**Background**

Many households want a bathroom scale that needs no battery and looks good on the floor. We want a mechanical bathroom scale with a clear glass platform, its working parts in view underneath and a round dial read through the glass. It is a mid-priced product: the looks sell it, but cost is watched closely. It is for home use, not for trade or medicine.

**Goals**

- Weigh people up to 120 kg, with a mark for every kilogram. Marks at least 2.5 mm apart, centre to centre, to be read from standing height.
- Give the same reading within 1%, whichever of the platform's supports carries the weight.
- Feel firm: the platform sinks no more than 2 mm under a person of full rated weight standing in the middle.
- Let the user correct the zero by hand, without tools, by at least 10 kg each way and with less than 5 N.
- Take 180 kg standing still, even over one support, with no lasting change.
- Stay in one piece when picked up by the glass.
- Last 40,000 weighings.

**Constraints**

- No larger than 330 x 330 mm and 75 mm high; no heavier than 3.6 kg.
- Used on a hard, level floor in damp air, with splashes and bare wet feet. The platform must be safety glass.
- 100,000 a year.
- We are a housewares maker with our own assembly lines, injection moulding and press shop. Regular suppliers do die casting, wire forming, turning, gear cutting, cold heading, heat treatment, plating, painting, printing, rubber, glass and standard fasteners.

**Design reasoning**

**What a person does to the scale**

I mark the dial to 120 kg, one turn, so each kilogram is 3 degrees. Full load is 120 × 9.81 = 1,177 N; the 180 kg case is 1,766 N, possibly all over one post. The parts must also stay together when the glass is lifted.

**Levers rather than springs under the glass**

Springs directly under the four corners would be simple. But the indicator needs about 7 mm of movement, so the glass would sink that far, tilt under an off-centre foot, and read differently at each corner. Levers with a 12 to 1 ratio leave 1,177 / 12 = 98 N on one spring, and the glass sinks 8.5 / 12 = 0.7 mm.

Four equal levers could meet in the middle. The spring and its zero adjuster would then sit 150 mm from the edge, out of a finger's reach. Each lever would be 173 mm long with a load arm of 14.4 mm, where a notch 0.1 mm out costs 0.7%.

I run two long levers from the front posts to a spring near the rear edge, and hang two short rear levers on them. The load arm becomes 22.1 mm, so the same error costs 0.45%. The long lever gives 265.8 / 22.1 = 12. The short one gives 141.1 / 22.1 = 6.37, and its hanger acts at 141.1 of the long lever's 265.8 mm, which again makes 12.

**Knife edges and levers**

Pivots on pins would add friction at every joint. Instead, 60 degree knife edges sit in 90 degree notches, all eight in one plane 38 mm above the floor. The levers are 2 mm strip on edge, in case-hardened 16MnCr5. The fulcrums and bearing plates are hardened C45 with ground edges.

**Glass, posts and base**

Toughened glass of 300 × 300 × 8 mm weighs 1.8 kg. As a beam between post rows 234 mm apart, 180 kg in the middle gives 1,766 × 234 / 4 / 3,200 = 32 MPa, against the 75 MPa of enamelled toughened glass in EN 12150. At 6 mm it would be 57 MPa, with the local stress under a heel still to add. At 10 mm the scale gains 0.45 kg and exceeds the mass limit. A 330 mm square would add 0.38 kg and exceed it too.

Drilled holes would weaken the glass, so four aluminium discs are bonded under it. Each carries a steel bearing bracket, clamped metal to metal. A chromed shell hides the bracket and carries no load.

A plain 2 mm steel tray of the base's 274 × 288 mm would weigh 1.24 kg. With the glass, that leaves 0.56 kg for everything else. An open X-shaped pressing with a turned rim and two ribs saves steel and shows the floor.

**Turning 7 mm of sink into one turn**

At the point where the drive feels it, the nose plate that joins the long levers sinks 7.3 mm. A rack moving only that far would need a pinion of 2.3 mm pitch diameter. A bell crank with arms of 12 and 31 mm stretches the movement to 18.85 mm, which is one turn of a 12-tooth pinion of module 0.5. The arms stand square and work on flat faces, so the dial stays linear.

The levers do not push the rack directly. A light spring pulls it forward, with 1.3 N at zero and 0.7 N at full load, and a coupling spring holds it to the crank. If someone jumps on, the crank simply leaves the nose plate. When they step off, the rack runs into a rubber buffer.

The dial is 170 mm across, and its marks are at least 3 mm apart, centre to centre.

**Main spring, zero and span**

The main spring has five turns of 2.4 mm wire, 19 mm across, and a wider flat turn under the nose plate. Its rate is about 11.9 N/mm. With the empty platform's 8 N added, shear in the free part of the flat turn, 24 mm in mean diameter, is 8 × 106 × 24 / (π × 2.4³) = 469 MPa before the curvature factor of 1.145. With it, and at the overload stop, it is about 605 MPa, below the 0.45 × 1,700 = 765 MPa that drawn spring wire bears.

The spring hangs from a post on an M5 screw, turned by a wheel near the rear edge. A turn and a half moves the post 1.2 mm, or 17 kg of reading. The span is set once in the factory, by turning the spring under its clamp.

The nose plate lands on the channel walls after 8.6 mm, at about 136 kg, so overload does not stretch the spring further.

**Holding it together**

Four retainer springs pull the platform down with about 43 N in all. No more than (3.3 − 1.8) × 9.81 = 15 N hangs below the lifted glass. Wire keepers limit the platform's lift to 1 mm when someone steps near an edge, well within the 2.6 mm deep pockets of the bearing plates.

**Processes at 100,000 a year**

- **Sheet parts.** The volume pays for dies. The base is drawn, then pierced. Fulcrums, brackets, channel, bridge, crank and nose plate come from progressive dies, so each keeps one thickness and rounded bends. Knife edges are ground right across, with nothing beside them in the wheel's way.
- **Headed and turned parts.** Discs, crank pin, zero screw and spring post are cold headed; outside threads are rolled. The brass pinion is turned and hobbed.
- **Plastics.** Shells and dial hub are ABS, the wheel acetal, all cored to even walls.
- **Bought.** Glass, rivets, lock nuts, washers, clips, the M3 clamp screw and a spring pin.

**Order of assembly**

1. Rivet the fulcrums to the base and stick on the pads.
2. Build the zero adjuster into the channel and rivet that down.
3. Put rack, buffer and pinion into the bridge, rivet it on and hook in the rack spring.
4. Slip the hangers on the long levers, stake these to the nose plate, clamp on the main spring and lower the frame in. Add the short levers.
5. Fit crank, pin and coupling spring, grease the drive, and press on the dial.
6. Bond the discs to the glass, away from the grease. Fit shells and brackets, lower the platform, and hook in retainers and keepers.
7. Put 180 kg over each post in turn, then set span and zero, and check the corners.

**Check against the brief**

- **Capacity and marks:** met, 120 kg and at least 3 mm. The dots every 10 kg would leave the user counting, so figures 8 mm high, from 0 to 110, are printed inside their ring. Reading from standing height is to be tested.
- **Same reading within 1%:** missed. The ratios are equal, but levers and nose plate flex. I estimate up to 1.1% either side of the mean with all the weight over one post. Left and right mirror each other, so the short levers' load notches and the rear discs must shift to cancel it, by 2.2% × 22.1 = 0.5 mm at most. How far exactly is to be measured, corner by corner, on built scales.
- **Sink of 2 mm:** to be tested. The levers give 0.7 mm; pads and glass add to it.
- **Zero:** range met as modelled, 17 kg upwards and about 16 kg downwards, where the rack reaches its buffer. The factory's own setting comes out of this: spring and heights may be out by (17 − 10) / 14.2 = 0.5 mm together, and their tolerances are still to be added up. The force, estimated at 1.3 N, is to be tested.
- **180 kg:** to be tested. All levers are 14 mm deep at the load notch. Over one front post this section sees 147 N × 244 mm / 65.3 mm³ = 549 MPa, too close to the 600 MPa or so that the hardened steel's core bears. At 11 mm it would see 147 × 244 / 40.3 = 890 MPa and might take a set. The levers must be made deeper here, say 16 mm for 420 MPa, and at the long levers' hanger seats, which see 509 MPa. Even when the load is spread, the nose plate may set slightly and the knife edges' plating beds in. So each scale is loaded with 180 kg over every post before span and zero are set. Whether a later 180 kg still moves the zero is to be measured.
- **Lifting by the glass:** met by the retainers' force, 43 N against 15 N.
- **40,000 weighings and damp:** to be tested, above all on the knife edges and the discs' glue.
- **Size and mass:** met as modelled, 300 × 300 × 65 mm and 3.3 kg. Both are to be checked again with the wider base asked for below.
- **Safety glass:** met, toughened. Wet polished glass is slippery, so a rough but clear print is fired on where the feet stand, in the toughening heat itself, as a later firing would undo the toughening. Its grip under wet feet is to be tested.
- **Cost:** not costed. The brief names no price, so we must ask for one and get the parts quoted.

There are three more weak spots. Friction may leave the dial up to about 0.8 kg off, over 1% for anyone under 80 kg, and the drive depends on its grease: I expect it to stall if friction reaches 0.25. The crank's toe needs a roller, not yet in the model, and the error must be worked out again with it. The glass overhangs the feet by 25 mm at the sides and 16 mm at front and rear, so the scale can tip under someone standing near its edge. The pads must move out to the glass's edge; the wider base, within 330 mm, and the keepers, which then pull harder, are to be worked out anew. The model that follows does not yet have this wider base and the keepers to suit it, the deeper levers, the toe's roller, or the shifted rear notches and discs, and must not be released without them.

design.py (build123d, millimetres) builds the pieces and their assembly, and ends with product, the parts list, where each made piece names the folder of its shop programs. Its other words: bodies: what moves as one, the first standing still; joins: how the copies of a body hold; joints: a tree, each at 0 in the pose drawn; holds_by: the pair that keeps a setting, or hand, or load; flexible: thin and springy; stops: copies that meet at the end of a range; loops: pins that close a linkage; couples: gears, screws, belts and cables; followers: pushed along until they touch; springs: their two ends; order: each copy with the way it comes from, and how far; show: about six seconds of the product at work; set: formed after fitting; in_place: wound, tied or threaded where it sits; carries: the load of its use; yearly: how many are made in a year; spec: the ratings, loads, sizes and flows of such a product; turn: leaves its place by turning. Part 1 of 2:

FILE: design.py
"""Glass-top mechanical bathroom scale, 120 kg. The front (index) is at +y, the main spring at -y."""
from math import acos, asin, atan2, cos, degrees, pi, radians, sin, sqrt, tan

from build123d import *


CAPACITY = 120  # kg in one turn of the dial
GLASS_W, GLASS_T, GLASS_R, GLASS_Z = 300, 8, 8, 57
POST_X, POST_Y, LEVER_ANGLE = 111, 117, 25
SIN, COS = sin(radians(LEVER_ANGLE)), cos(radians(LEVER_ANGLE))

# Lever train. Along a lever, places count inboard from the middle of its post.
RATIO = 12  # load on the glass to force on the main spring
KNIFE_Z, FULCRUM_U = 38, -12  # all eight knife edges lie in one plane
SPRING_Y = -113
FULCRUM_Y = POST_Y - FULCRUM_U * COS
REACH = FULCRUM_Y - SPRING_Y
LOAD_ARM = REACH / RATIO / COS
LOAD_U = FULCRUM_U + LOAD_ARM
HANGER_ARM = FULCRUM_Y / COS  # midway between the posts, so that all four corners have one ratio
LEVER_T, LEVER_TOP, LEVER_LOW, LEVER_BELLY, NOTCH_R = 2, 7, -6, -14, 0.5
KNIFE_ANGLE, KNIFE_W = 60, 12
SPUR_TOP, SPUR_LOW, GUIDE_W = -7, -10, LEVER_T + 0.6  # the lever's tail hooks into a window under the knife
HANGER_T, HANGER_BAR, HANGER_W, SEAT_R = 1.2, 2.5, 4, 1.6
SEAT_DEPTH = sqrt(SEAT_R**2 - (HANGER_T / COS + LEVER_T * SIN / COS) ** 2 / 4)  # the hanger crosses its seats askew
TIP_GAP, TIP_H = 0.9, 6.6  # the short lever's tip: under the long lever, and over its seat
LONG_SEAT, SHORT_SEAT = LEVER_TOP - 1, LEVER_LOW - TIP_GAP - TIP_H
HANGER_H = LONG_SEAT - SHORT_SEAT - 2 * SEAT_DEPTH
TABS, TAB_W, TAB_PROUD, TAB_SPREAD = (242, 249.5), 3.5, 1.5, 0.9

# Base
PAD_U, PAD_D, PAD_H = -5, 24, 8  # 80 Shore A, so that the loaded base stays off the floor
BASE_T, SKIRT_Z, RIM_H, RIM_R = 2, 2.5, 2.5, 3.5
FLOOR_Z = PAD_H + BASE_T
FRONT_FOOT_U, REAR_FOOT_U, FOOT_R = -2, -6, 23.5
RIB_END, RIB_BEND, RIB_R, RIB_W, RIB_H = (86, 93), (66, 32), 42, 10, 2
FULCRUM_T, FULCRUM_W, FULCRUM_BEND = 2, 26, 3
EYELET_U, EYELET_D = 13, 6
PEG_U, PEG_D, PEG_H = 1, 4, 1

# Posts
DISC_D, DISC_T, STUD_D, STUD_PITCH, STUD_L = 26, 2, 5, 0.8, 11
BOSS_D, NECK_W, NECK_H, NECK_R = 16, 6.5, 1.3, 1  # under the disc: the bracket's seat and its square key
SHELL_D, SHELL_Z, SHELL_WALL, SHELL_DRAFT, STAR_H, STAR_POINTS = 41.5, 30, 2, 2, 1.7, 5
CEILING_Z = GLASS_Z - DISC_T - SHELL_WALL
BRACKET_T, BRACKET_W, BRACKET_ENDS, DOWEL_U, DOWEL_D = 1.5, 19.5, (-15.5, 13.3), -11.5, 3
FORK_U, FORK_W, FORK_SLOT = 16.5, 11, LEVER_T + 0.8
BEARING_T, EAR_Z, EAR_H, POCKET_W = 1.5, 46.5, 3, 2
RETAINER_V, RETAINER_D, RETAINER_WIRE = (BRACKET_W - BRACKET_T) / 2, 5.4, 0.7
HOOK_LOW, HOOK_TOP, HOOK_HOLE, HOOK_SLOT = 24.25, 43.75, 2.5, 3.4  # the edges of the holes that retainer spring and keeper bear on
RETAINER_Z, RETAINER_TOP = HOOK_LOW - 0.85, HOOK_TOP + 0.65  # the crowns of the retainer's hooks, which lie askew in their slots
KEEPER_WIRE, KEEPER_R, KEEPER_TIP, LIFT = 1.5, 2.2, 3.5, 1  # the keepers let the platform lift this far
KEEPER_U, KEEPER_V = FULCRUM_U + KEEPER_R, KEEPER_R - RETAINER_V

# Main spring, nose plate and zero adjuster
NOSE_W, NOSE_T, NOSE_FRONT, NOSE_REAR, NOSE_BEND = 43, 2, -86, -121, 1.2
WIRE, COIL_R, COIL_TURNS, BAR_Z, BAR_START, CROOK_R = 2.4, 8.3, 5, 51.5, -5, 3.5
SEAT_TURN_R, SEAT_TURN = 12, 300  # the flat turn under the plate
TARE = 0.7  # the empty scale stretches the spring this far; the post's heights hold at mid travel
COIL_DROP = BAR_Z - TARE - (KNIFE_Z - NOSE_T - WIRE / 2)
BAR_END, CROOK = sqrt(COIL_R**2 - 2 * COIL_R * CROOK_R), 90 + degrees(asin(CROOK_R / (COIL_R - CROOK_R)))
FLARE = degrees(acos((COIL_R - CROOK_R) / (SEAT_TURN_R - CROOK_R)))
FLARE_L = (COIL_R - CROOK_R) * tan(radians(FLARE))
CLAMP_T, CLAMP_W, CLAMP_D, CLAMP_PITCH, CLAMP_L = 1.5, 10, 3, 0.5, 8  # M3
CLAMP_X, CLAMP_Z = -SEAT_TURN_R - (WIRE + CLAMP_D) / 2 - 0.25, KNIFE_Z - NOSE_T - WIRE - CLAMP_T
WHEEL_D, WHEEL_H, WHEEL_WALL, FLUTES = 38, 6, 2, 72
ZERO_D, ZERO_PITCH, ZERO_L, COLLAR_D, COLLAR_H, KNURL_D, STUB_D = 5, 0.8, 17, 9, 2, 5.6, 4  # M5
ZERO_TURNS = 1.5  # each way
ZERO_BLANK, ZERO_FROM = ZERO_D - 0.65 * ZERO_PITCH, COLLAR_H + WHEEL_H + 1.2  # the thread is rolled
PILLAR_D, PILLAR_Z, PILLAR_TAP, PILLAR_HOLE, PILLAR_SLOT = 8, 22, 9, 16, WIRE + 0.3
STOP_PIN_D, STOP_PIN_L, STOP_PIN_Z, PILOT_D, WAIST_D = 1.5, 4, 32.5, 4, 2.8  # a pin in the post runs in the waist of the screw's tip

# Dial drive. The crank's pin, feeler and toe, the rack's windows and the pinion's teeth and journals are greased at assembly
# with a film of soft PTFE-filled silicone grease, which the rubber buffer and the ABS hub bear
CHANNEL_T, CHANNEL_W, WALL_Z, STOP_Y = 1.2, 28, 27.4, -87.5
DECK_Z = FLOOR_Z + CHANNEL_T
DRAG_D, DRAG_WIRE, DRAG_L = 5.8, 0.6, 4.2  # the zero screw's friction spring
STUB_L, STUB_GROOVE = 7.3, (3.2, -CHANNEL_T - DRAG_L + 0.05, -CHANNEL_T - DRAG_L - 0.6)  # for a clip DIN 6799 3.2
DIAL_Y, DIAL_Z, DIAL_D, DIAL_T = 50, 48.5, 170, 0.3
TICK_W, TICK_DEPTH, DOT_R, DOT_D = 1, 0.15, 55, 2.5
CAP_D, CAP_H, CAP_T = 35, 4.5, 0.5
HUB_D, HUB_WALL, KEY_W, KEY_L = 42, 1.6, 5, 3
MODULE, TEETH, SHIFT, BACKLASH = 0.5, 12, 0.3, 0.04
PITCH_R = MODULE * TEETH / 2
SHAFT_D, PIVOT_D, SPIGOT_D, TEETH_Z = 4, 3, 3.5, 15  # the knurled spigot passes the bridge's hole
BRIDGE_T, BRIDGE_W, BRIDGE_Z, BRIDGE_LEGS, BRIDGE_FOOT = 1, 23, 34, (-8, 58), 15
RIVET_D, RIVETS = 3, [(-4, BRIDGE_LEGS[0] - 9), (-4, BRIDGE_LEGS[1] + 9), (0, -88)]
CRANK_Y, CRANK_Z, CRANK_T, CRANK_SHORT, CRANK_LONG, CURL_R, WEB_Z, TOE_W = -68, 48, 0.8, 12, 31, 2.1, 4.2, 12
PIN_D, PIN_HEAD, PIN_L, PIN_PLAY = 2.5, 4.4, CHANNEL_W + 3, 0.4
STROKE = 2 * pi * PITCH_R
SWING = asin(STROKE / 2 / CRANK_LONG)  # of the crank, each way from half load
ARM_RISE = asin((WEB_Z + CRANK_T - CURL_R) / CRANK_SHORT)  # of the feeler, against the crank's web
FEELER_Z = CRANK_Z + CRANK_SHORT * sin(SWING) - CURL_R
RACK_T, RACK_BACK, RACK_Z, RACK_GAPS, GAPS_BEHIND = 1.5, 6.5, 24, 27, 19
TAIL_DROP, TAIL_BEND = 9, 1.5 * RACK_T  # the rack's tail is bent down, and the crank's toe rises and falls on its flat face
RACK_LINE, TAIL_Y = PITCH_R + SHIFT * MODULE, CRANK_Y - STROKE / 2 + CURL_R
RACK_TIP, LUG_X, EYE_D = RACK_LINE - MODULE, -7, 1.8
BUFFER_Y, BUFFER_L, BUFFER_W, BUFFER_H, BUFFER_GAP, TONGUE_H = BRIDGE_LEGS[0] + BRIDGE_T / 2, 14, 8, 10, 2.5, 4.5
PULL_X, PULL_Y, PULL_D, PULL_WIRE = 9, TAIL_Y + 9, 3.2, 0.25  # the rack spring pulls beside the rack's back, and so swings its teeth into mesh
LINK_Y, LINK_D, LINK_WIRE = -44, 4, 0.4  # the coupling spring holds the rack's tail against the crank's toe
FULL_TILT = degrees(asin(STROKE * CRANK_SHORT / CRANK_LONG / (FULCRUM_Y - CRANK_Y + CRANK_SHORT)))
BACK_TILT = -0.95 * FULL_TILT * BUFFER_GAP / STROKE
STOP_TILT = degrees(asin((KNIFE_Z - NOSE_T - WALL_Z) / (FULCRUM_Y - STOP_Y)))

UP, DOWN = (Align.CENTER, Align.CENTER, Align.MIN), (Align.CENTER, Align.CENTER, Align.MAX)
ACROSS, ON_EDGE = Location(Plane.YZ), Rot(90, 0, 0)
SIDES = [(-1, 1), (1, 1), (-1, -1), (1, -1)]  # the front posts first


def post(i, u=0, z=0, v=0):
    """A place at post i, with x inboard along its lever and y across it."""
    sx, sy = SIDES[i]
    return Location((sx * POST_X, sy * POST_Y), degrees(atan2(-sy * COS, -sx * SIN))) * Pos(u, v, z)


def profile(points):
    """A face through the corners (x, y) or (x, y, radius)."""
    face = Face(Wire.make_polygon([p[:2] for p in points]))
    for x, y, r in (p for p in points if len(p) == 3):
        face = face.fillet_2d(r, [face.vertices().sort_by_distance((x, y, 0))[0]])
    return face if face.normal_at().Z > 0 else -face


def both_sides(points):
    return points + [(-x, *rest) for x, *rest in reversed(points)]


def belt(circles, inset=0):
    """A face whose outline runs anticlockwise round the circles (x, y, r); a negative r is a hollow."""
    rounds, runs = [(Vector(x, y), r - inset) for x, y, r in circles], []
    for (a, ra), (b, rb) in zip(rounds, rounds[1:] + rounds[:1]):
        way = (b - a).normalized().rotate(Axis.Z, degrees(asin((ra - rb) / (b - a).length)))
        out = way.rotate(Axis.Z, -90)
        runs.append((a + out * ra, b + out * rb, way))
    edges = [(Edge.make_line(p, q), Edge.make_tangent_arc(q, way, nxt[0])) for (p, q, way), nxt in zip(runs, runs[1:] + runs[:1])]
    return Face(Wire([e for pair in edges for e in pair]))


def folded(points, t, radius):
    """The section of a bent strip: t thick about the line through the points, with that inner radius."""
    line = Wire.make_polygon(points, close=False)
    line = line.fillet_2d(radius + t / 2, [v for v in line.vertices() if (v.X, v.Y) not in (points[0], points[-1])])
    start = Plane(line @ 0, x_dir=(0, 0, 1), z_dir=line % 0)
    return Shell.sweep(start * Edge.make_line((0, -t / 2), (0, t / 2)), line).clean().face()


def sloped(face, z, height, slope):
    """A pad or pocket that starts as the face at z and narrows, its walls at that slope."""
    prism = Solid.extrude(Pos(0, 0, z) * face, (0, 0, height))
    return prism.draft(prism.faces() - prism.faces().filter_by(Plane.XY), Plane((0, 0, z), z_dir=(0, 0, height)), 90 - slope)


def level(part, z):
    return part.edges().filter_by(lambda e: abs(e.bounding_box().min.Z - z) + e.bounding_box().size.Z < 1e-3)


def base_outline(inset=0):
    front, rear = post(1, FRONT_FOOT_U).position, post(3, REAR_FOOT_U).position
    half = [(30, -130, 10), (59, -122, -10), (77.5, -124, -12), (rear.X, rear.Y, FOOT_R), (139, 4, -85), (front.X, front.Y, FOOT_R), (55, 135, -32)]
    return belt(both_sides(half), inset)


def base_form(inset):
    """All that lies under the base's upper face, or under a face that much further in."""
    rim, floor, slope = FLOOR_Z + RIM_H - inset, FLOOR_Z - inset, 55
    (ex, ey), (bx, by), half = RIB_END, RIB_BEND, RIB_W / 2 - inset * tan(pi / 8)
    with BuildPart() as form:
        extrude(Pos(0, 0, SKIRT_Z) * base_outline(inset), rim - SKIRT_Z, dir=(0, 0, 1))
        fillet(level(form, rim), RIM_R - inset)
        add(sloped(base_outline(RIM_R + 0.2 + (RIM_R - inset) * tan(radians(slope / 2))), rim, -RIM_H, slope), mode=Mode.SUBTRACT)
        rib = belt([(ex, -ey, half), (bx, -by, half - RIB_R), (bx, by, half - RIB_R), (ex, ey, half), (bx, by, half + RIB_R), (bx, -by, half + RIB_R)])
        for turn in (0, 180):
            add(sloped(Rot(0, 0, turn) * rib, floor, RIB_H, 45))
        crest = form.faces().filter_by(Plane.XY).sort_by(Axis.Z)[-1].inner_wires()[0].edges()
        fillet(crest + level(form, floor + RIB_H), RIM_R - inset)
        fillet(level(form, floor), 1.8 + inset)
    return form.part


BASE_HOLES = [(*tuple(post(i, u).position)[:2], d) for i in range(4) for u, d in ((EYELET_U, EYELET_D + 0.2), (PEG_U, PEG_D + 0.2))]
BASE_HOLES += [(x, y, RIVET_D + 0.1) for x, y in RIVETS] + [(0, SPRING_Y, 12), (0, DIAL_Y, 6)]


def make_base():
    top, under = base_form(0), base_form(BASE_T)
    with BuildPart() as base:
        add(top)
        add(under, mode=Mode.SUBTRACT)
        with BuildSketch():
            for x, y, d in BASE_HOLES:
                with Locations((x, y)):
                    Circle(d / 2)
        extrude(amount=2 * FLOOR_Z, mode=Mode.SUBTRACT)
    return base.part


def make_pad():
    with BuildPart() as pad:
        Cylinder(PAD_D / 2, PAD_H, align=UP)
    return pad.part


def knife_bevels(t, width, way):
    """The two wedges that are ground off right across a plate t thick, to leave an edge along x at the origin that points to way * y."""
    run = t / 2 / tan(radians(KNIFE_ANGLE / 2))
    wedges = [Plane.YZ * profile([(0, 0), (0, s * t / 2), (-way * run, s * t / 2)]) for s in (1, -1)]
    return [Solid.extrude(Pos(-width / 2, 0, 0) * w, (width, 0, 0)) for w in wedges]


def make_fulcrum(ground=True):
    """The upright lies in XY with its knife edge at the origin; the foot points inboard, to +z."""
    sole, hook, eye, half = FLOOR_Z - KNIFE_Z, HOOK_LOW - KNIFE_Z, EYELET_U - FULCRUM_U, FULCRUM_W / 2
    shoulder, guide = hook + 2.25, GUIDE_W / 2
    with BuildPart() as fulcrum:
        with BuildSketch(Plane.YZ):
            add(folded([(0, 0), (sole + FULCRUM_T / 2, 0), (sole + FULCRUM_T / 2, eye + 9)], FULCRUM_T, FULCRUM_BEND))
        extrude(amount=half, both=True)
        with BuildSketch():  # a narrow head with the window that guides the lever; holes for retainer spring and keeper
            add(profile(both_sides([(half, sole), (half, shoulder, 1), (KNIFE_W / 2, shoulder, 1), (KNIFE_W / 2, 0)])))
            window = [(guide, SPUR_LOW - 0.9, 0.6), (guide, SPUR_LOW), (guide + 1.1, SPUR_LOW + 2.2), (guide + 1.1, SPUR_TOP + 2.4, 1)]
            add(profile(both_sides(window)), mode=Mode.SUBTRACT)
            with Locations((RETAINER_V, hook - HOOK_HOLE / 2)):
                RectangleRounded(HOOK_SLOT, HOOK_HOLE, 0.6, mode=Mode.SUBTRACT)
            with Locations((KEEPER_V, hook - HOOK_HOLE)):
                SlotOverall(2 * HOOK_HOLE, HOOK_HOLE, rotation=90, mode=Mode.SUBTRACT)
        extrude(amount=50, both=True, mode=Mode.INTERSECT)
        with BuildSketch(Plane.XZ):
            add(profile(both_sides([(half, -2), (half, 9, 10), (5.9, eye + 8, 5.7)])))
            with Locations((0, eye)):
                Circle(EYELET_D / 2 + 0.1, mode=Mode.SUBTRACT)
        extrude(amount=50, both=True, mode=Mode.INTERSECT)
        if ground:
            for y, mode in ((sole, Mode.ADD), (sole + FULCRUM_T, Mode.SUBTRACT)):  # a half-sheared peg keys it to the base
                with Locations(Plane.XZ.offset(-y)), Locations((0, PEG_U - FULCRUM_U)):
                    Cylinder(PEG_D / 2, PEG_H, align=UP, mode=mode)
            add(knife_bevels(FULCRUM_T, KNIFE_W, 1), mode=Mode.SUBTRACT)
    return fulcrum.part


# A lever lies in XY, with the root of its fulcrum notch at the origin. The notches open 90 degrees.
APEX = NOTCH_R * (sqrt(2) - 1)
LEVER_END = [(LOAD_ARM + LEVER_TOP + APEX, LEVER_TOP, 2), (LOAD_ARM, -APEX, NOTCH_R), (LOAD_ARM - 4.5 - APEX, 4.5, 2), (-6, 4.5, 2),
             (-6, SPUR_LOW, 2), (FULCRUM_T / 2, SPUR_LOW, 1), (FULCRUM_T / 2, SPUR_TOP, 1), (-2.5, SPUR_TOP, 1), (-2.5, APEX - 2.5, 1),
             (0, APEX, NOTCH_R), (5 + APEX, -5, 4), (18, LEVER_BELLY, 4)]


HANGER_SEAT = [(HANGER_ARM + SEAT_R, LEVER_TOP, 0.6), (HANGER_ARM + SEAT_R, LONG_SEAT - SEAT_R, SEAT_R - 0.01),
               (HANGER_ARM - SEAT_R, LONG_SEAT - SEAT_R, SEAT_R - 0.01), (HANGER_ARM - SEAT_R, LEVER_TOP, 0.6)]


def long_outline(tab):
    tabs = [p for x in TABS for p in ((x - TAB_W / 2, 0), (x - TAB_W / 2, -tab), (x + TAB_W / 2, -tab), (x + TAB_W / 2, 0))]
    return LEVER_END + [(30, LEVER_BELLY, 20), (72, -9, 1), (73.5, LEVER_LOW, 1), (200, LEVER_LOW, 20), (232, 0, 10), *tabs, (253.5, 0), (253.5, 6.5, 2), (215, LEVER_TOP, 20), *HANGER_SEAT]


# The short lever's tip is a jaw that slants onto the hanger's lower bar. It lies so close under the long lever that the hanger can leave neither seat.
TIP = [(-8, -5.5, 6), (-1, -5.5, 1), (0.8, -3.7, 0.6), (-SEAT_R, -1.3, 0.6), (-SEAT_R, SEAT_R * (1 + sqrt(2)), SEAT_R), (SEAT_R * sqrt(2) + 0.8, -0.8, 0.6),
       (4.5, -0.8, 0.6), (4.5, TIP_H - 6, 1), (-1.5, TIP_H, 1), (-7, TIP_H, 3)]  # from the middle of the seat
SHORT_OUTLINE = LEVER_END + [(HANGER_ARM - 28, LEVER_BELLY, 20), *[(HANGER_ARM + x, SHORT_SEAT + y, r) for x, y, r in TIP], (HANGER_ARM - 14, 0, 4)]


def make_long_lever(staked=True):
    with BuildPart() as lever:
        extrude(profile(long_outline(NOSE_T + (0 if staked else TAB_PROUD))), LEVER_T / 2, both=True)
        if staked:
            wide, thick = TAB_W + TAB_SPREAD, LEVER_T + TAB_SPREAD
            with Locations([(x, -NOSE_T) for x in TABS]):
                Box(wide, TAB_PROUD * TAB_W * LEVER_T / wide / thick, thick, align=(Align.CENTER, Align.MAX, Align.CENTER))
    return lever.part


def make_short_lever():
    with BuildPart() as lever:
        extrude(profile(SHORT_OUTLINE), LEVER_T / 2, both=True)
    return lever.part


def make_hanger():
    with BuildPart() as hanger:
        with BuildSketch():
            RectangleRounded(HANGER_W + 2 * HANGER_BAR, HANGER_H + 2 * HANGER_BAR, 0.6 + HANGER_BAR)
            RectangleRounded(HANGER_W, HANGER_H, 0.6, mode=Mode.SUBTRACT)
        extrude(amount=HANGER_T / 2, both=True)
    return hanger.part


def make_main_spring(steps=60):
    """Cross bar, crook, coil, and a wider flat turn under the plate. 11.9 N/mm: 120 kg stretch it 8.1, and the flex of the levers makes up the dial's turn.
    Span is set without steps, by turning the spring so that more or less of its flat turn lies under the plate: 40 degrees each way give 5%."""
    with BuildPart() as spring:
        with BuildLine() as coil:
            run = Line((BAR_START, 0), (BAR_END, 0))
            run = JernArc(run @ 1, run % 1, CROOK_R, -CROOK)
            for share in (k / steps for k in range(1, steps + 1)):
                run = TangentArc(run @ 1, Vector(0, COIL_R, -COIL_DROP * share).rotate(Axis.Z, -CROOK - 360 * COIL_TURNS * share), tangent=run % 1)
        with BuildLine(Plane.XY.offset(-COIL_DROP)) as flat:
            run = PolarLine(tuple(run @ 1)[:2], FLARE_L, -CROOK - 360 * COIL_TURNS)
            for radius, angle in ((CROOK_R, -FLARE), (SEAT_TURN_R, -SEAT_TURN)):
                run = JernArc(tuple(run @ 1)[:2], tuple(run % 1)[:2], radius, angle)
        with BuildSketch(Plane.YZ.offset(BAR_START)):
            Circle(WIRE / 2)
        sweep(path=Wire(coil.edges() + flat.edges()))
    return spring.part

def make_nose_plate(bore=CLAMP_D):
    """The spring's axis is at the origin, and the upper face on z = 0."""
    front, rear, top = NOSE_FRONT - SPRING_Y, NOSE_REAR - SPRING_Y, FEELER_Z - KNIFE_Z
    riser = front + 0.5 + NOSE_BEND + NOSE_T / 2
    slots = [Pos(0, -SPRING_Y) * post(i, FULCRUM_U + x) for i in (0, 1) for x in TABS]
    with BuildPart() as plate:
        with BuildSketch(Plane.YZ):  # the tongue that carries the crank's feeler
            add(folded([(rear, -NOSE_T / 2), (riser, -NOSE_T / 2), (riser, top - NOSE_T / 2), (riser + 8, top - NOSE_T / 2)], NOSE_T, NOSE_BEND))
        extrude(amount=NOSE_W / 2, both=True)
        with BuildSketch():
            add(profile(both_sides([(NOSE_W / 2, rear, 1), (NOSE_W / 2, front, 1), (5, front), (5, riser + 8, 1)])))
            with Locations((0, 0), (3.5, -4.5)):  # room for the coil, and for the free part of the flat turn
                Circle(COIL_R + WIRE / 2 + 0.7, mode=Mode.SUBTRACT)
            fillet(vertices().filter_by(lambda v: abs(v.X) < 14 and v.Y < COIL_R), 1)
            with Locations((CLAMP_X, 0)):  # tapped for the span clamp
                Circle(bore / 2, mode=Mode.SUBTRACT)
            with Locations(slots):
                Rectangle(TAB_W + 0.1, LEVER_T + 0.1, mode=Mode.SUBTRACT)
        extrude(amount=20, both=True, mode=Mode.INTERSECT)
    return plate.part

def make_span_clamp():
    """The screw passes at the origin. The heel stands on the nose plate, and the other end grips the spring's flat turn."""
    heel, toe, t = -6.2, -CLAMP_X - SEAT_TURN_R + 1.5, CLAMP_T
    with BuildPart() as clamp:
        with BuildSketch(Plane.XZ):
            add(folded([(toe, t / 2), (heel, t / 2), (heel, t + WIRE)], t, 0.8))
        extrude(amount=CLAMP_W / 2, both=True)
        fillet(clamp.edges().filter_by(Axis.Z).group_by(Axis.X)[-1], 1)
        Hole(CLAMP_D / 2 + 0.1)
    return clamp.part


def make_channel():
    half, t, front, rear = CHANNEL_W / 2, CHANNEL_T, BRIDGE_LEGS[1] + BRIDGE_FOOT + 3, STOP_Y - 8
    with BuildPart() as channel:
        with BuildSketch(Plane.XZ.offset(-front)):
            add(folded(both_sides([(t / 2 - half, CRANK_Z + 5), (t / 2 - half, FLOOR_Z + t / 2)]), t, t))
        extrude(amount=front - rear)
        with BuildSketch(Plane.YZ):  # ears for the crank; behind them the walls stop the nose plate under overload
            add(profile([(front, 0), (front, WALL_Z - 3.5, 3), (CRANK_Y + 14, WALL_Z - 3.5, 3), (CRANK_Y + 5, CRANK_Z + 5, 1), (CRANK_Y - 6, CRANK_Z + 5, 2),
                         (CRANK_Y - 8, WALL_Z, 2), (STOP_Y - 0.35, WALL_Z, 0.6), (rear, DECK_Z + 4, 2), (rear, 0)]))
            with Locations((CRANK_Y, CRANK_Z)):
                Circle(PIN_D / 2 + 0.05, mode=Mode.SUBTRACT)
        extrude(amount=half, both=True, mode=Mode.INTERSECT)
        with BuildSketch(Plane.XY.offset(FLOOR_Z)):  # the round end under the zero wheel
            add(profile(both_sides([(half - 2 * t, rear), (half - 2 * t, rear - 3, 1), (24, rear - 3, 10), (24, SPRING_Y - 18, 17)])))
        extrude(amount=t)
        with Locations((0, 0, DECK_Z)):
            with Locations(RIVETS):
                Hole(RIVET_D / 2 + 0.05)
            with Locations((0, SPRING_Y)):
                Hole(STUB_D / 2 + 0.1)
            with Locations((0, DIAL_Y)):
                Hole(PIVOT_D / 2 + 0.075)
    return channel.part


def make_bridge():
    (rear, front), t, sole = BRIDGE_LEGS, BRIDGE_T, DECK_Z + BRIDGE_T / 2
    with BuildPart() as bridge:
        with BuildSketch(Plane.YZ):
            add(folded([(rear - BRIDGE_FOOT, sole), (rear, sole), (rear, BRIDGE_Z - t / 2), (front, BRIDGE_Z - t / 2), (front, sole), (front + BRIDGE_FOOT, sole)], t, t))
        extrude(amount=BRIDGE_W / 2, both=True)
        fillet(bridge.edges().filter_by(Axis.Z).group_by(Axis.Y)[0] + bridge.edges().filter_by(Axis.Z).group_by(Axis.Y)[-1], 2)
        for leg, inner in ((rear, LUG_X), (front, RACK_TIP)):  # windows that guide the rack; the rear one passes its lug
            with Locations((RACK_BACK + 0.2, leg, RACK_Z)):
                Box(RACK_BACK - inner + 0.6, 2 * t, RACK_T + 0.4, align=(Align.MAX, Align.CENTER, Align.CENTER), mode=Mode.SUBTRACT)
        with BuildSketch(Plane.XZ.offset(-rear)):  # for the buffer's tongue and the rack spring's hook
            with Locations((LUG_X - 0.4, RACK_Z)):
                RectangleRounded(BUFFER_W, TONGUE_H, 0.3, align=(Align.MIN, Align.CENTER))
            with Locations([(PULL_X, RACK_Z + s * (PULL_D - PULL_WIRE) / 2) for s in (1, -1)]):
                Circle(0.75)
        extrude(amount=t, both=True, mode=Mode.SUBTRACT)
        with Locations((0, 0, BRIDGE_Z)):
            with Locations(RIVETS[:2]):
                Hole(RIVET_D / 2 + 0.05)
            with Locations((0, DIAL_Y)):
                Hole(SHAFT_D / 2 + 0.075)
    return bridge.part


# The crank's section, about its pivot
FEELER, TOE = (Vector(p).rotate(Axis.Z, -degrees(ARM_RISE)) for p in ((-CRANK_SHORT, 0), (0, -CRANK_LONG)))
HIP, KNEE, CURL_MID = Vector(6.5, WEB_Z + CRANK_T / 2), Vector(6.5, -4), CURL_R - CRANK_T / 2
SHIN = (TOE - KNEE).normalized().rotate(Axis.Z, -degrees(asin(CURL_MID / (TOE - KNEE).length)))
HEEL = TOE + SHIN.rotate(Axis.Z, -90) * CURL_MID
LINK_BAR = Vector(0, HEEL.X, HEEL.Y) - Vector(0, SHIN.X, SHIN.Y) * 4.2


def make_crank():
    """The pivot is the x axis. One curl feels the nose plate, the other meets the rack; their arms stand square, so the dial is linear."""
    t, half = CRANK_T, CHANNEL_W / 2 - CHANNEL_T - 0.3
    bend, web, leg = 1.5 * t, half - 2.5 * t - 0.4, Plane(LINK_BAR, (1, 0, 0), (0, SHIN.Y, -SHIN.X))
    with BuildPart() as crank:
        with BuildSketch(Plane.YZ):
            add(folded([(FEELER.X, HIP.Y), (HIP.X, HIP.Y), (KNEE.X, KNEE.Y), (HEEL.X, HEEL.Y)], t, bend))
            for centre, gap in ((FEELER, 0), (TOE, 90 + degrees(atan2(SHIN.X, -SHIN.Y)))):
                add(Location(centre, gap) * (Face(Wire.make_circle(CURL_R), [Wire.make_circle(CURL_R - t)]) - profile([(0, 0), (3, 0), (3, 3), (0, 3)])))
        extrude(amount=web, both=True)
        with BuildSketch(leg):  # the leg tapers to the toe
            add(profile([(TOE_W / 2, -10), (TOE_W / 2, 5, 5), (web, 20), (half, 20), (half, -10)]))
            mirror(about=Plane.YZ)
        extrude(amount=10, both=True, mode=Mode.SUBTRACT)
        with Locations(leg), Locations((0, 1.6), (0, -1.6)):  # the coupling spring hooks round the bar between two holes
            Cylinder(0.9, 2 * t, mode=Mode.SUBTRACT)
        with BuildSketch(Plane.XY.offset(WEB_Z)), Locations((0, -3)):  # the web is open over the pin
            RectangleRounded(2 * web - 6, 12, 1)
        extrude(amount=t, mode=Mode.SUBTRACT)
        with BuildPart():  # pivot ears
            with BuildSketch(Plane.XZ):
                add(folded(both_sides([(t / 2 - half, -3.5), (t / 2 - half, HIP.Y)]), t, bend))
            extrude(amount=3.5, both=True)
            with BuildSketch(Plane.YZ):
                add(profile(both_sides([(3.5, 6), (3.5, -3.5, 3)])))
                Circle(PIN_D / 2 + 0.1, mode=Mode.SUBTRACT)
            extrude(amount=half, both=True, mode=Mode.INTERSECT)
    return crank.part


def make_crank_pin():
    r = PIN_D / 2
    with BuildPart() as pin:
        with BuildSketch(Plane.XZ):
            add(profile([(0, -PIN_L), (r, -PIN_L, 0.3), (r, 0), (PIN_HEAD / 2, 0), (PIN_HEAD / 2, 1, 0.4), (0, 1)]))
        revolve(axis=Axis.Z)
    return pin.part


LUG_Y, RACK_END, TAIL_ROOT = BUFFER_Y + BUFFER_L + BUFFER_GAP, BRIDGE_LEGS[1] + 12, PULL_Y - 4.8
RACK_OUTLINE = [(RACK_BACK, RACK_END, 1), (RACK_TIP, RACK_END, 1), (RACK_TIP, LUG_Y + 5, 1), (LUG_X, LUG_Y + 5, 1), (LUG_X, LUG_Y, 1), (RACK_TIP, LUG_Y, 0.75),
                (RACK_TIP, LINK_Y + 4, 1), (-3, LINK_Y + 4, 2), (-3, LINK_Y - 2, 1), (RACK_TIP, LINK_Y - 2, 0.75), (RACK_TIP, TAIL_ROOT), (RACK_BACK, TAIL_ROOT),
                (RACK_BACK, PULL_Y - 4, 0.75), (PULL_X + 2.6, PULL_Y - 4, 2), (PULL_X + 2.6, PULL_Y + 2, 1), (RACK_BACK, PULL_Y + 2, 0.75)]
FIRST_GAP = DIAL_Y - GAPS_BEHIND * pi * MODULE


def make_rack(toothed=True):
    gap = lambda depth: pi * MODULE / 4 + BACKLASH / 2 - depth * tan(radians(20))
    with BuildPart() as rack:
        with BuildSketch():
            add(profile(RACK_OUTLINE))
            with Locations((PULL_X, PULL_Y - EYE_D / 2), (0, LINK_Y + EYE_D / 2)):
                Circle(EYE_D / 2, mode=Mode.SUBTRACT)
            if toothed:
                with Locations([(RACK_LINE, FIRST_GAP + k * pi * MODULE) for k in range(RACK_GAPS)]):
                    add(profile([(d, s * gap(d)) for d, s in ((-MODULE, -1), (1.25 * MODULE, -1), (1.25 * MODULE, 1), (-MODULE, 1))]), mode=Mode.SUBTRACT)
        extrude(amount=RACK_T / 2, both=True)
        with BuildSketch(Plane.YZ.offset(RACK_TIP)):  # the tail
            add(folded([(TAIL_ROOT, 0), (TAIL_Y + RACK_T / 2, 0), (TAIL_Y + RACK_T / 2, -TAIL_DROP)], RACK_T, TAIL_BEND))
        extrude(amount=RACK_BACK - RACK_TIP, dir=(1, 0, 0))
        fillet(level(rack, -TAIL_DROP).filter_by(Axis.Y), RACK_T / 2)
    return rack.part


def make_buffer():
    """The dial swings on past zero, and the rack's lug sinks 3 into this nose of soft rubber. The tongue is pressed into the bridge."""
    with BuildPart() as buffer:
        with BuildSketch():
            side = [(TONGUE_H / 2 - 0.5, -4, 0.5), (TONGUE_H / 2 + 0.2, -2, 0.5), (TONGUE_H / 2 + 0.2, 0), (BUFFER_H / 2, 0, 0.5), (2.5, BUFFER_L, 1)]
            add(Rot(0, 0, -90) * profile(both_sides(side)))
        extrude(amount=BUFFER_W)
    return buffer.part


TIP_R, ROOT_R = PITCH_R + (1 + SHIFT) * MODULE, PITCH_R - (1.25 - SHIFT) * MODULE
TEETH_TOP, SHAFT_TOP, HUB_Z = BRIDGE_Z - BRIDGE_T - 0.4, DIAL_Z - HUB_WALL, 38
SHAFT_FOOT, SPIGOT_Z = DECK_Z - 2.5, HUB_Z - 1


def make_pinion():
    pressure = radians(20)
    base_r, involute = PITCH_R * cos(pressure), lambda r: sqrt(r * r / base_r**2 - 1) - atan2(sqrt(r * r - base_r**2), base_r)
    half = (pi / 2 + 2 * SHIFT * tan(pressure) - BACKLASH / MODULE) / TEETH + involute(PITCH_R)
    flank = [Vector(r, 0).rotate(Axis.Z, degrees(half - involute(r))) for k in range(5) for r in [base_r + (TIP_R - base_r) * k / 4]]
    with BuildSketch() as tooth:
        with BuildLine():
            Spline(flank)
            Polyline((2, 0), Vector(2, 0).rotate(Axis.Z, degrees(half)), flank[0])
            Line(flank[-1], (TIP_R, 0))
            mirror(about=Plane.XZ)
        make_face()
    with BuildPart() as pinion:
        with BuildSketch(Plane.XZ):
            r, pivot, spigot = SHAFT_D / 2, PIVOT_D / 2, SPIGOT_D / 2
            add(profile([(0, SHAFT_FOOT), (pivot - 0.3, SHAFT_FOOT), (pivot, SHAFT_FOOT + 0.3), (pivot, DECK_Z), (r, DECK_Z),
                         (r, SPIGOT_Z), (spigot, SPIGOT_Z), (spigot, SHAFT_TOP - 0.4), (spigot - 0.4, SHAFT_TOP), (0, SHAFT_TOP)]))
        revolve(axis=Axis.Z)
        with BuildSketch(Plane.XY.offset(TEETH_Z)):
            Circle(ROOT_R)
            with PolarLocations(0, TEETH):
                add(tooth.sketch)
        extrude(amount=TEETH_TOP - TEETH_Z)
    return pinion.part


DRUM_R = CAP_D / 2 - CAP_T


def make_hub():
    """The dial lies on z = 0. The boss is pressed on the shaft's knurl, whose crests bite 0.2; the drum keys the dial and takes the cap."""
    w, boss, r = HUB_WALL, HUB_Z - DIAL_Z, SPIGOT_D / 2
    with BuildPart() as hub:
        with BuildSketch(Plane.XZ):
            add(profile([(0, 0), (DRUM_R - w, 0, 0.4), (DRUM_R - w + 0.05, 3), (DRUM_R - 0.05, 3, 0.3), (DRUM_R - 0.05, 0), (HUB_D / 2, 0),
                         (HUB_D / 2, -w), (r + w, -w, 0.6), (r + w - 0.15, boss), (r - 0.02, boss), (r - 0.02, -w), (0, -w)]))
        revolve(axis=Axis.Z)
        with PolarLocations(DRUM_R, 3, 90):
            Box(2 * KEY_L, KEY_W + 0.2, 3, align=UP, mode=Mode.SUBTRACT)
    return hub.part


def dial_hole():
    with BuildSketch() as hole:
        Circle(DRUM_R + 0.1)
        with PolarLocations(DRUM_R, 3, 90):
            RectangleRounded(2 * KEY_L, KEY_W, 0.5, mode=Mode.SUBTRACT)
    return hole.face()


TICKS = [(90 - 360 * kg / CAPACITY, *((58, 68) if kg % 5 == 0 else (59, 66.5))) for kg in range(CAPACITY)]  # angle, from, to
DOTS = [90 - 360 * kg / CAPACITY for kg in range(10, CAPACITY, 10)]


def make_dial():
    hole = dial_hole()
    with BuildPart() as dial:
        with BuildSketch():
            Circle(DIAL_D / 2)
            add(hole, mode=Mode.SUBTRACT)
        extrude(amount=DIAL_T)
        with BuildSketch() as marks:
            add([Rot(0, 0, a) * Pos((r0 + r1) / 2, 0) * Face.make_rect(r1 - r0, TICK_W) for a, r0, r1 in TICKS])
            with Locations([Rot(0, 0, a) * Pos(DOT_R, 0) for a in DOTS]):
                Circle(DOT_D / 2)
        extrude(amount=-TICK_DEPTH)  # the marks are sunk from above, and stand out below
        extrude(Pos(0, 0, DIAL_T) * marks.sketch, -TICK_DEPTH, mode=Mode.SUBTRACT)
    return dial.part


def cap_form(inset):
    with BuildPart() as form:
        Cylinder(CAP_D / 2 - inset, CAP_H - inset, align=UP)
        fillet(form.edges().sort_by(Axis.Z)[-1], 2 - inset)
    return form.part


def make_cap():
    outside, inside = cap_form(0), cap_form(CAP_T)
    with BuildPart() as cap:
        add(outside)
        add(inside, mode=Mode.SUBTRACT)
    return cap.part


STOP_RISE = STOP_PIN_Z - DECK_Z + STOP_PIN_D / 2 + ZERO_TURNS * ZERO_PITCH
ZERO_WAIST, ZERO_TOP = (WAIST_D, STOP_RISE, STOP_RISE - STOP_PIN_D - 2 * ZERO_TURNS * ZERO_PITCH - 0.3), STOP_RISE + 1.3


def make_zero_screw():
    """The collar bears on z = 0. Under it, a stub for the friction spring; over it, the wheel's knurl, the thread, and the tip that stops the post."""
    stub, knurl, r, neck, tip = STUB_D / 2, COLLAR_H + WHEEL_H, ZERO_D / 2, ZERO_BLANK / 2, PILOT_D / 2
    groove = lambda outside, d, top, bottom: [(outside, bottom), (d / 2, bottom), (d / 2, top), (outside, top)]
    with BuildPart() as screw:
        with BuildSketch(Plane.XZ):
            add(profile([(0, -STUB_L), (stub, -STUB_L, 0.3), *groove(stub, *STUB_GROOVE), (stub, 0), (COLLAR_D / 2, 0, 0.3), (COLLAR_D / 2, COLLAR_H, 0.3),
                         (KNURL_D / 2, COLLAR_H), (KNURL_D / 2, knurl), (neck, knurl + 0.6), (neck, ZERO_FROM), (r, ZERO_FROM), (r, ZERO_L - 0.5),
                         (tip, ZERO_L), *groove(tip, *ZERO_WAIST), (tip, ZERO_TOP, 0.3), (0, ZERO_TOP)]))
        revolve(axis=Axis.Z)
    return screw.part


def make_wheel():
    """The knurl's crests bite 0.2 into the bore. The hub on top is the spring post's lower stop."""
    r, bore, w, h = WHEEL_D / 2, KNURL_D / 2 - 0.02, WHEEL_WALL, WHEEL_H
    hub = PILLAR_Z - ZERO_TURNS * ZERO_PITCH - DECK_Z - COLLAR_H
    with BuildPart() as wheel:
        with BuildSketch(Plane.XZ):  # cored from below
            add(profile([(bore, 0), (bore + w, 0), (bore + w + 0.1, h - w, 0.6), (r - w - 0.1, h - w, 0.6), (r - w, 0), (r, 0), (r - 0.12, h, 1),
                         (bore + w, h, 0.5), (bore + w - 0.1, hub), (bore, hub)]))
        revolve(axis=Axis.Z)
        with Locations((0, 0, 1.2)), PolarLocations(r + 0.3, FLUTES):  # a fine knurl for the fingertip
            Cone(0.6, 0.72, h, align=UP, mode=Mode.SUBTRACT)
    return wheel.part


PILLAR_H = BAR_Z + WIRE / 2 - PILLAR_Z


def make_spring_post():
    with BuildPart() as pillar:
        Cylinder(PILLAR_D / 2, PILLAR_H, align=UP)
        fillet(pillar.edges().filter_by(GeomType.CIRCLE), 0.4)
        Cylinder(ZERO_D / 2, PILLAR_TAP, align=UP, mode=Mode.SUBTRACT)
        Cylinder((ZERO_D - ZERO_PITCH) / 2, PILLAR_HOLE, align=UP, mode=Mode.SUBTRACT)
        with Locations((0, 0, PILLAR_H)):
            Box(PILLAR_D, PILLAR_SLOT, WIRE, align=DOWN, mode=Mode.SUBTRACT)
        with Locations(Pos(0, 0, STOP_PIN_Z - PILLAR_Z) * ACROSS):
            Cylinder(STOP_PIN_D / 2, PILLAR_D, align=UP, mode=Mode.SUBTRACT)
    return pillar.part


def make_glass():
    with BuildPart() as glass:
        with BuildSketch():
            RectangleRounded(GLASS_W, GLASS_W, GLASS_R)
        extrude(amount=GLASS_T)
        chamfer(glass.edges().filter_by(Plane.XY), 1)
        with Locations((0, DIAL_Y + 70)):
            Box(1, 26, 0.3, align=UP, mode=Mode.SUBTRACT)
    return glass.part


STUD_BLANK, DISC_THREAD = STUD_D - 0.65 * STUD_PITCH, -DISC_T - SHELL_WALL - NECK_H - STUD_PITCH  # the thread is rolled


def make_disc():
    """The boss reaches through the shell, so that the bracket is clamped on metal. The square neck points it along its lever."""
    with BuildPart() as disc:
        Cylinder(DISC_D / 2, DISC_T, align=DOWN)
        chamfer(disc.edges().sort_by(Axis.Z)[-1], 0.3)
        Cylinder(BOSS_D / 2, DISC_T + SHELL_WALL, align=DOWN)
        with BuildSketch(Plane.XY.offset(-DISC_T - SHELL_WALL)):
            RectangleRounded(NECK_W, NECK_W, NECK_R)
        extrude(amount=-NECK_H)
        Cylinder(STUD_BLANK / 2, -DISC_THREAD, align=DOWN)
        with Locations((0, 0, DISC_THREAD)):
            Cylinder(STUD_D / 2, DISC_T + STUD_L + DISC_THREAD, align=DOWN)  # M5
        chamfer(disc.edges().sort_by(Axis.Z)[0], 0.5)
    return disc.part


SHELL_H = GLASS_Z - DISC_T - SHELL_Z


def make_shell():
    """The disc's seat lies on z = 0, and the lever leaves toward +x."""
    r, w, flare = SHELL_D / 2, SHELL_WALL, SHELL_H * tan(radians(SHELL_DRAFT))
    with BuildPart() as shell:
        with BuildSketch(Plane.XZ):
            add(profile([(BOSS_D / 2 + 0.2, 0), (r, 0, 1.2), (r + flare, -SHELL_H), (r + flare - 1.8, -SHELL_H), (r - 1.75, -w, 0.5), (BOSS_D / 2 + 0.2, -w)]))
        revolve(axis=Axis.Z)
        with BuildSketch():  # a five-pointed star frames the disc
            Circle(r - 1.3)
            with PolarLocations(33.5, STAR_POINTS):
                Circle(18, mode=Mode.SUBTRACT)
        extrude(amount=STAR_H, taper=15)
        Cylinder(DISC_D / 2 + 0.3, STAR_H, align=UP, mode=Mode.SUBTRACT)
        with BuildSketch(Plane.YZ):
            add(profile(both_sides([(3.2, -SHELL_H), (2.5, KNIFE_Z + LEVER_TOP + 2 - SHELL_Z - SHELL_H, 1.5)])))
        extrude(amount=SHELL_D, mode=Mode.SUBTRACT)
        with Locations((0, 0, -w)), PolarLocations(16.3, STAR_POINTS, 180 / STAR_POINTS):  # cores under the points
            Cone(2.2, 1.6, STAR_H, align=UP, mode=Mode.SUBTRACT)
        with Locations((DOWEL_U, 0, -w)):  # keys the bracket
            Cylinder(DOWEL_D / 2 - 0.1, BRACKET_T, align=DOWN)
        with BuildSketch(Plane.XY.offset(STAR_H - w)):  # two ribs shut the bracket's entry slots behind the bearing plate's ears
            add(Pos(LOAD_U + POCKET_W / 2 - 0.1, BRACKET_W / 2 + 0.3) * profile([(0, 0), (6.1, 0), (5, 1.8), (0, 1.8)]))
            mirror(about=Plane.XZ)
        extrude(amount=EAR_Z - 2 * EAR_H - CEILING_Z - STAR_H, dir=(0, 0, 1), taper=0.6)
    return shell.part

def make_bracket():
    """An inverted U. The bearing plate's ears go in along two slots, rise into their ends and rock there. A fork straddles the lever."""
    t, half, gap, low, (rear, front) = BRACKET_T, BRACKET_W / 2, POCKET_W / 2, EAR_Z - 2 * EAR_H, BRACKET_ENDS
    web, roof, slot = CEILING_Z - t / 2, low + EAR_H + 0.4, FORK_SLOT / 2
    with BuildPart() as bracket:
        with BuildSketch(Plane.YZ):
            add(folded(both_sides([(t / 2 - half, low - 3), (t / 2 - half, web)]), t, 1.5 * t))
        extrude(amount=-rear, both=True)
        with BuildSketch(Plane.XZ):
            add(profile([(rear, CEILING_Z), (rear, HOOK_TOP - 2.25, 1), (-4, HOOK_TOP - 2.25, 2), (2, low - 3, 2), (front, low - 3, 1), (front, low, 0.8),
                         (LOAD_U - gap, low, 0.8), (LOAD_U - gap, EAR_Z, 0.2), (LOAD_U + gap, EAR_Z, 0.2), (LOAD_U + gap, roof, 0.8), (front, roof, 0.8), (front, CEILING_Z)]))
        extrude(amount=half, both=True, mode=Mode.INTERSECT)
        with BuildPart():  # the fork
            with BuildSketch(Plane.XZ):
                add(folded([(0, web), (FORK_U, web), (FORK_U, KNIFE_Z)], t, 1.5 * t))
            extrude(amount=FORK_W / 2, both=True)
            with BuildSketch(Plane.YZ):
                add(profile(both_sides([(slot + 2, KNIFE_Z), (slot, KNIFE_Z + 2, 1), (slot, KNIFE_Z + LEVER_TOP + 1.2, 1)])))
            extrude(amount=SHELL_D, mode=Mode.SUBTRACT)
        with BuildSketch(Plane.XZ.offset(-RETAINER_V)), Locations((FULCRUM_U, HOOK_TOP + HOOK_HOLE / 2)):
            RectangleRounded(HOOK_SLOT, HOOK_HOLE, 0.6)
        extrude(amount=t, both=True, mode=Mode.SUBTRACT)
        with Locations(Pos(KEEPER_U, -RETAINER_V, HOOK_TOP + HOOK_HOLE / 2) * ON_EDGE):
            Cylinder(HOOK_HOLE / 2, 2 * t, mode=Mode.SUBTRACT)
        with BuildSketch(Plane.XY.offset(CEILING_Z)):
            RectangleRounded(NECK_W + 0.1, NECK_W + 0.1, NECK_R)
            with Locations((DOWEL_U, 0)):
                Circle(DOWEL_D / 2)
        extrude(amount=-t, mode=Mode.SUBTRACT)
    return bracket.part


EAR, BLADE_W = EAR_Z - KNIFE_Z, BRACKET_W - 2 * BRACKET_T - 0.4
BEARING_OUTLINE = both_sides([(BLADE_W / 2, 0), (BLADE_W / 2, EAR - EAR_H), (13.3, EAR - EAR_H, 0.8), (13.3, EAR, 0.8)])


def make_bearing_plate():
    with BuildPart() as plate:
        extrude(profile(BEARING_OUTLINE), BEARING_T / 2, both=True)
        add(knife_bevels(BEARING_T, BLADE_W, -1), mode=Mode.SUBTRACT)
    return plate.part

KEEPER_TOP, KEEPER_LOW = (z + s * sqrt((KEEPER_R - KEEPER_WIRE / 2) ** 2 - t**2 / 4) for z, s, t in ((HOOK_TOP, -1, BRACKET_T), (HOOK_LOW - LIFT, 1, FULCRUM_T)))


def make_keeper():
    """A wire link. It hangs in the bracket, and its lower hook, closed with pliers, stands clear in the fulcrum's slot until the platform lifts."""
    r = KEEPER_R
    with BuildPart() as keeper:
        with BuildLine() as wire:
            tip = Line((0, -2 * r, KEEPER_TOP - KEEPER_TIP), (0, -2 * r, KEEPER_TOP))
            ThreePointArc(tip @ 1, (0, -r, KEEPER_TOP + r), (0, 0, KEEPER_TOP))
            shank = Line((0, 0, KEEPER_TOP), (0, 0, KEEPER_LOW))
            hook = ThreePointArc(shank @ 1, (-r, 0, KEEPER_LOW - r), (-2 * r, 0, KEEPER_LOW))
            Line(hook @ 1, hook @ 1 + Vector(0, 0, KEEPER_TIP))
        with BuildSketch(Plane.XY.offset((tip @ 0).Z)), Locations((0, -2 * r)):
            Circle(KEEPER_WIRE / 2)
        sweep(path=wire.wire())
    return keeper.part


def make_tube(d, bore, length):
    with BuildPart() as tube:
        Cylinder(d / 2, length, align=UP)
        Hole(bore / 2)
    return tube.part


CRANK_PLACE = Pos(0, CRANK_Y, CRANK_Z) * Rot(degrees(ARM_RISE - SWING), 0, 0)
LINK_FROM, LINK_TO = (CRANK_PLACE * Pos(LINK_BAR)).position + Vector(0, -0.95, -0.3), Vector(0, LINK_Y + LINK_WIRE, RACK_Z)
RETAINER_L, PULL_L, LINK_L = RETAINER_TOP - RETAINER_Z, BUFFER_Y - PULL_Y, (LINK_TO - LINK_FROM).length  # to the middle of each hook's wire


def hooked_spring(d, wire, length):
    with BuildPart() as spring:
        Cylinder(d / 2, length, align=UP)
        Hole(d / 2 - wire)
        with Locations((0, 0, 0), (0, 0, length)), GridLocations(0, d + wire, 1, 2):
            Box(d, d, 1.4 * d, mode=Mode.SUBTRACT)
    return spring.part


def make_retainer():
    return hooked_spring(RETAINER_D, RETAINER_WIRE, RETAINER_L)


def make_rack_spring():
    return hooked_spring(PULL_D, PULL_WIRE, PULL_L)


def make_coupling_spring():
    return hooked_spring(LINK_D, LINK_WIRE, LINK_L)


def make_friction_spring():
    return make_tube(DRAG_D, DRAG_D - 2 * DRAG_WIRE, DRAG_L)


def make_eyelet():
    """Tubular rivet DIN 7340, as set."""
    r, grip = EYELET_D / 2, FULCRUM_T + BASE_T
    with BuildPart() as rivet:
        with BuildSketch(Plane.XZ):
            add(profile([(r - 0.5, 0.5, 0.6), (4.5, 0.5, 0.2), (4.5, 0), (r, 0), (r, -grip), (4.2, -grip), (4.2, -grip - 0.8, 0.5), (r - 0.5, -grip - 0.8, 0.6)]))
        revolve(axis=Axis.Z)
    return rivet.part


def make_rivet(grip):
    with BuildPart() as rivet:
        with BuildSketch(Plane.XZ):
            r = RIVET_D / 2
            add(profile([(0, 1.8), (2.6, 1.8, 1.7), (2.6, 0), (r, 0), (r, -grip), (2.6, -grip), (2.6, -grip - 1.8, 1.7), (0, -grip - 1.8)]))
        revolve(axis=Axis.Z)
    return rivet.part


def make_clip():
    with BuildPart() as clip:
        with BuildSketch():
            Circle(3.5)
            Circle(STUB_GROOVE[0] / 2, mode=Mode.SUBTRACT)
            Rectangle(7, 2.7, align=(Align.MIN, Align.CENTER), mode=Mode.SUBTRACT)
        extrude(amount=0.6)
    return clip.part


def make_push_clip():
    """Its four tongues bite on the plain pin."""
    with BuildPart() as clip:
        with BuildSketch():
            Circle(3.5)
            Circle(PIN_D / 2 - 0.03, mode=Mode.SUBTRACT)
            with PolarLocations(0, 2, angular_range=180):
                SlotOverall(5, 0.6, mode=Mode.SUBTRACT)
        extrude(amount=-0.25)
    return clip.part


def make_clamp_screw():
    with BuildPart() as screw:
        with BuildSketch():
            RegularPolygon(2.75, 6, major_radius=False)
        extrude(amount=2)
        Cylinder(CLAMP_D / 2, CLAMP_L, align=DOWN)
    return screw.part


NUT_HEX, NUT_H, WASHER_T = 4.7, 6.2, 1  # ISO 7040 M5, with a nylon insert, on a washer ISO 7089


def make_nut():
    with BuildPart() as nut:
        with BuildSketch():
            RegularPolygon(4, 6, major_radius=False)
        extrude(amount=NUT_HEX)
        Cylinder(3.75, NUT_H, align=UP)
        Hole(STUD_D / 2)
    return nut.part


HANGER_X = POST_X - POST_Y * SIN / COS

if __name__ == "__main__":
    pad, fulcrum, eyelet, disc, shell, bracket, bearing = make_pad(), make_fulcrum(), make_eyelet(), make_disc(), make_shell(), make_bracket(), make_bearing_plate()
    nut, retainer, long_lever, short_lever, hanger = make_nut(), make_retainer(), make_long_lever(), make_short_lever(), make_hanger()
    bridge_rivet, keeper, washer = make_rivet(BASE_T + CHANNEL_T + BRIDGE_T), make_keeper(), make_tube(10, 5.3, WASHER_T)
    assembly = Compound(children=[
        Pos(0, 0, 0) * make_base(),  # Base-1
        *[post(i, PAD_U) * pad for i in range(4)],  # Foot pad
        *[post(i, FULCRUM_U, KNIFE_Z) * ACROSS * fulcrum for i in range(4)],  # Fulcrum
        *[post(i, EYELET_U, FLOOR_Z + FULCRUM_T) * eyelet for i in range(4)],  # Tubular rivet
        Pos(0, 0, 0) * make_channel(),  # Channel-1
        Pos(*RIVETS[2], DECK_Z) * make_rivet(BASE_T + CHANNEL_T),  # Channel rivet-1
        Pos(0, 0, 0) * make_bridge(),  # Bridge-1
        *[Pos(x, y, DECK_Z + BRIDGE_T) * bridge_rivet for x, y in RIVETS[:2]],  # Bridge rivet
        Pos(0, SPRING_Y, DECK_Z) * make_zero_screw(),  # Zero screw-1
        Pos(0, SPRING_Y, FLOOR_Z - DRAG_L) * make_friction_spring(),  # Friction spring-1
        Pos(0, SPRING_Y, DECK_Z + STUB_GROOVE[2]) * make_clip(),  # Screw clip-1
        Pos(0, SPRING_Y, DECK_Z + COLLAR_H) * make_wheel(),  # Zero wheel-1
        Pos(0, SPRING_Y, PILLAR_Z - TARE) * make_spring_post(),  # Spring post-1
        Pos(WAIST_D / 2 + 0.15, SPRING_Y, STOP_PIN_Z - TARE) * ACROSS * make_tube(STOP_PIN_D, STOP_PIN_D - 0.6, STOP_PIN_L),  # Stop pin-1
        Pos(0, SPRING_Y, BAR_Z - TARE) * make_main_spring(),  # Main spring-1
        Pos(0, SPRING_Y, KNIFE_Z) * make_nose_plate(),  # Nose plate-1
        Pos(CLAMP_X, SPRING_Y, CLAMP_Z) * make_span_clamp(),  # Span clamp-1
        Pos(CLAMP_X, SPRING_Y, CLAMP_Z) * Rot(180, 0, 0) * make_clamp_screw(),  # Clamp screw-1
        *[post(i, FULCRUM_U, KNIFE_Z) * ON_EDGE * long_lever for i in (0, 1)],  # Long lever
        *[post(i, FULCRUM_U, KNIFE_Z) * ON_EDGE * short_lever for i in (2, 3)],  # Short lever
        *[Pos(s * HANGER_X, 0, KNIFE_Z + (LONG_SEAT + SHORT_SEAT) / 2) * ON_EDGE * hanger for s in (-1, 1)],  # Hanger
        CRANK_PLACE * make_crank(),  # Bell crank-1
        Pos(CHANNEL_W / 2, CRANK_Y, CRANK_Z) * ACROSS * make_crank_pin(),  # Crank pin-1
        Pos(-CHANNEL_W / 2 - PIN_PLAY, CRANK_Y, CRANK_Z) * ACROSS * make_push_clip(),  # Pin clip-1
        Pos(0, 0, RACK_Z) * make_rack(),  # Rack-1
        Pos(PULL_X, PULL_Y, RACK_Z) * Rot(-90, 0, 90) * make_rack_spring(),  # Rack spring-1
        Location(Plane(LINK_FROM, (1, 0, 0), LINK_TO - LINK_FROM)) * Rot(0, 0, -90) * make_coupling_spring(),  # Coupling spring-1
        Pos(LUG_X - 0.4, BUFFER_Y, RACK_Z) * ACROSS * make_buffer(),  # Buffer-1
        Pos(0, DIAL_Y, 0) * make_pinion(),  # Pinion shaft-1
        Pos(0, DIAL_Y, DIAL_Z) * make_hub(),  # Dial hub-1
        Pos(0, DIAL_Y, DIAL_Z) * make_dial(),  # Dial-1
        Pos(0, DIAL_Y, DIAL_Z + DIAL_T) * make_cap(),  # Dial cap-1
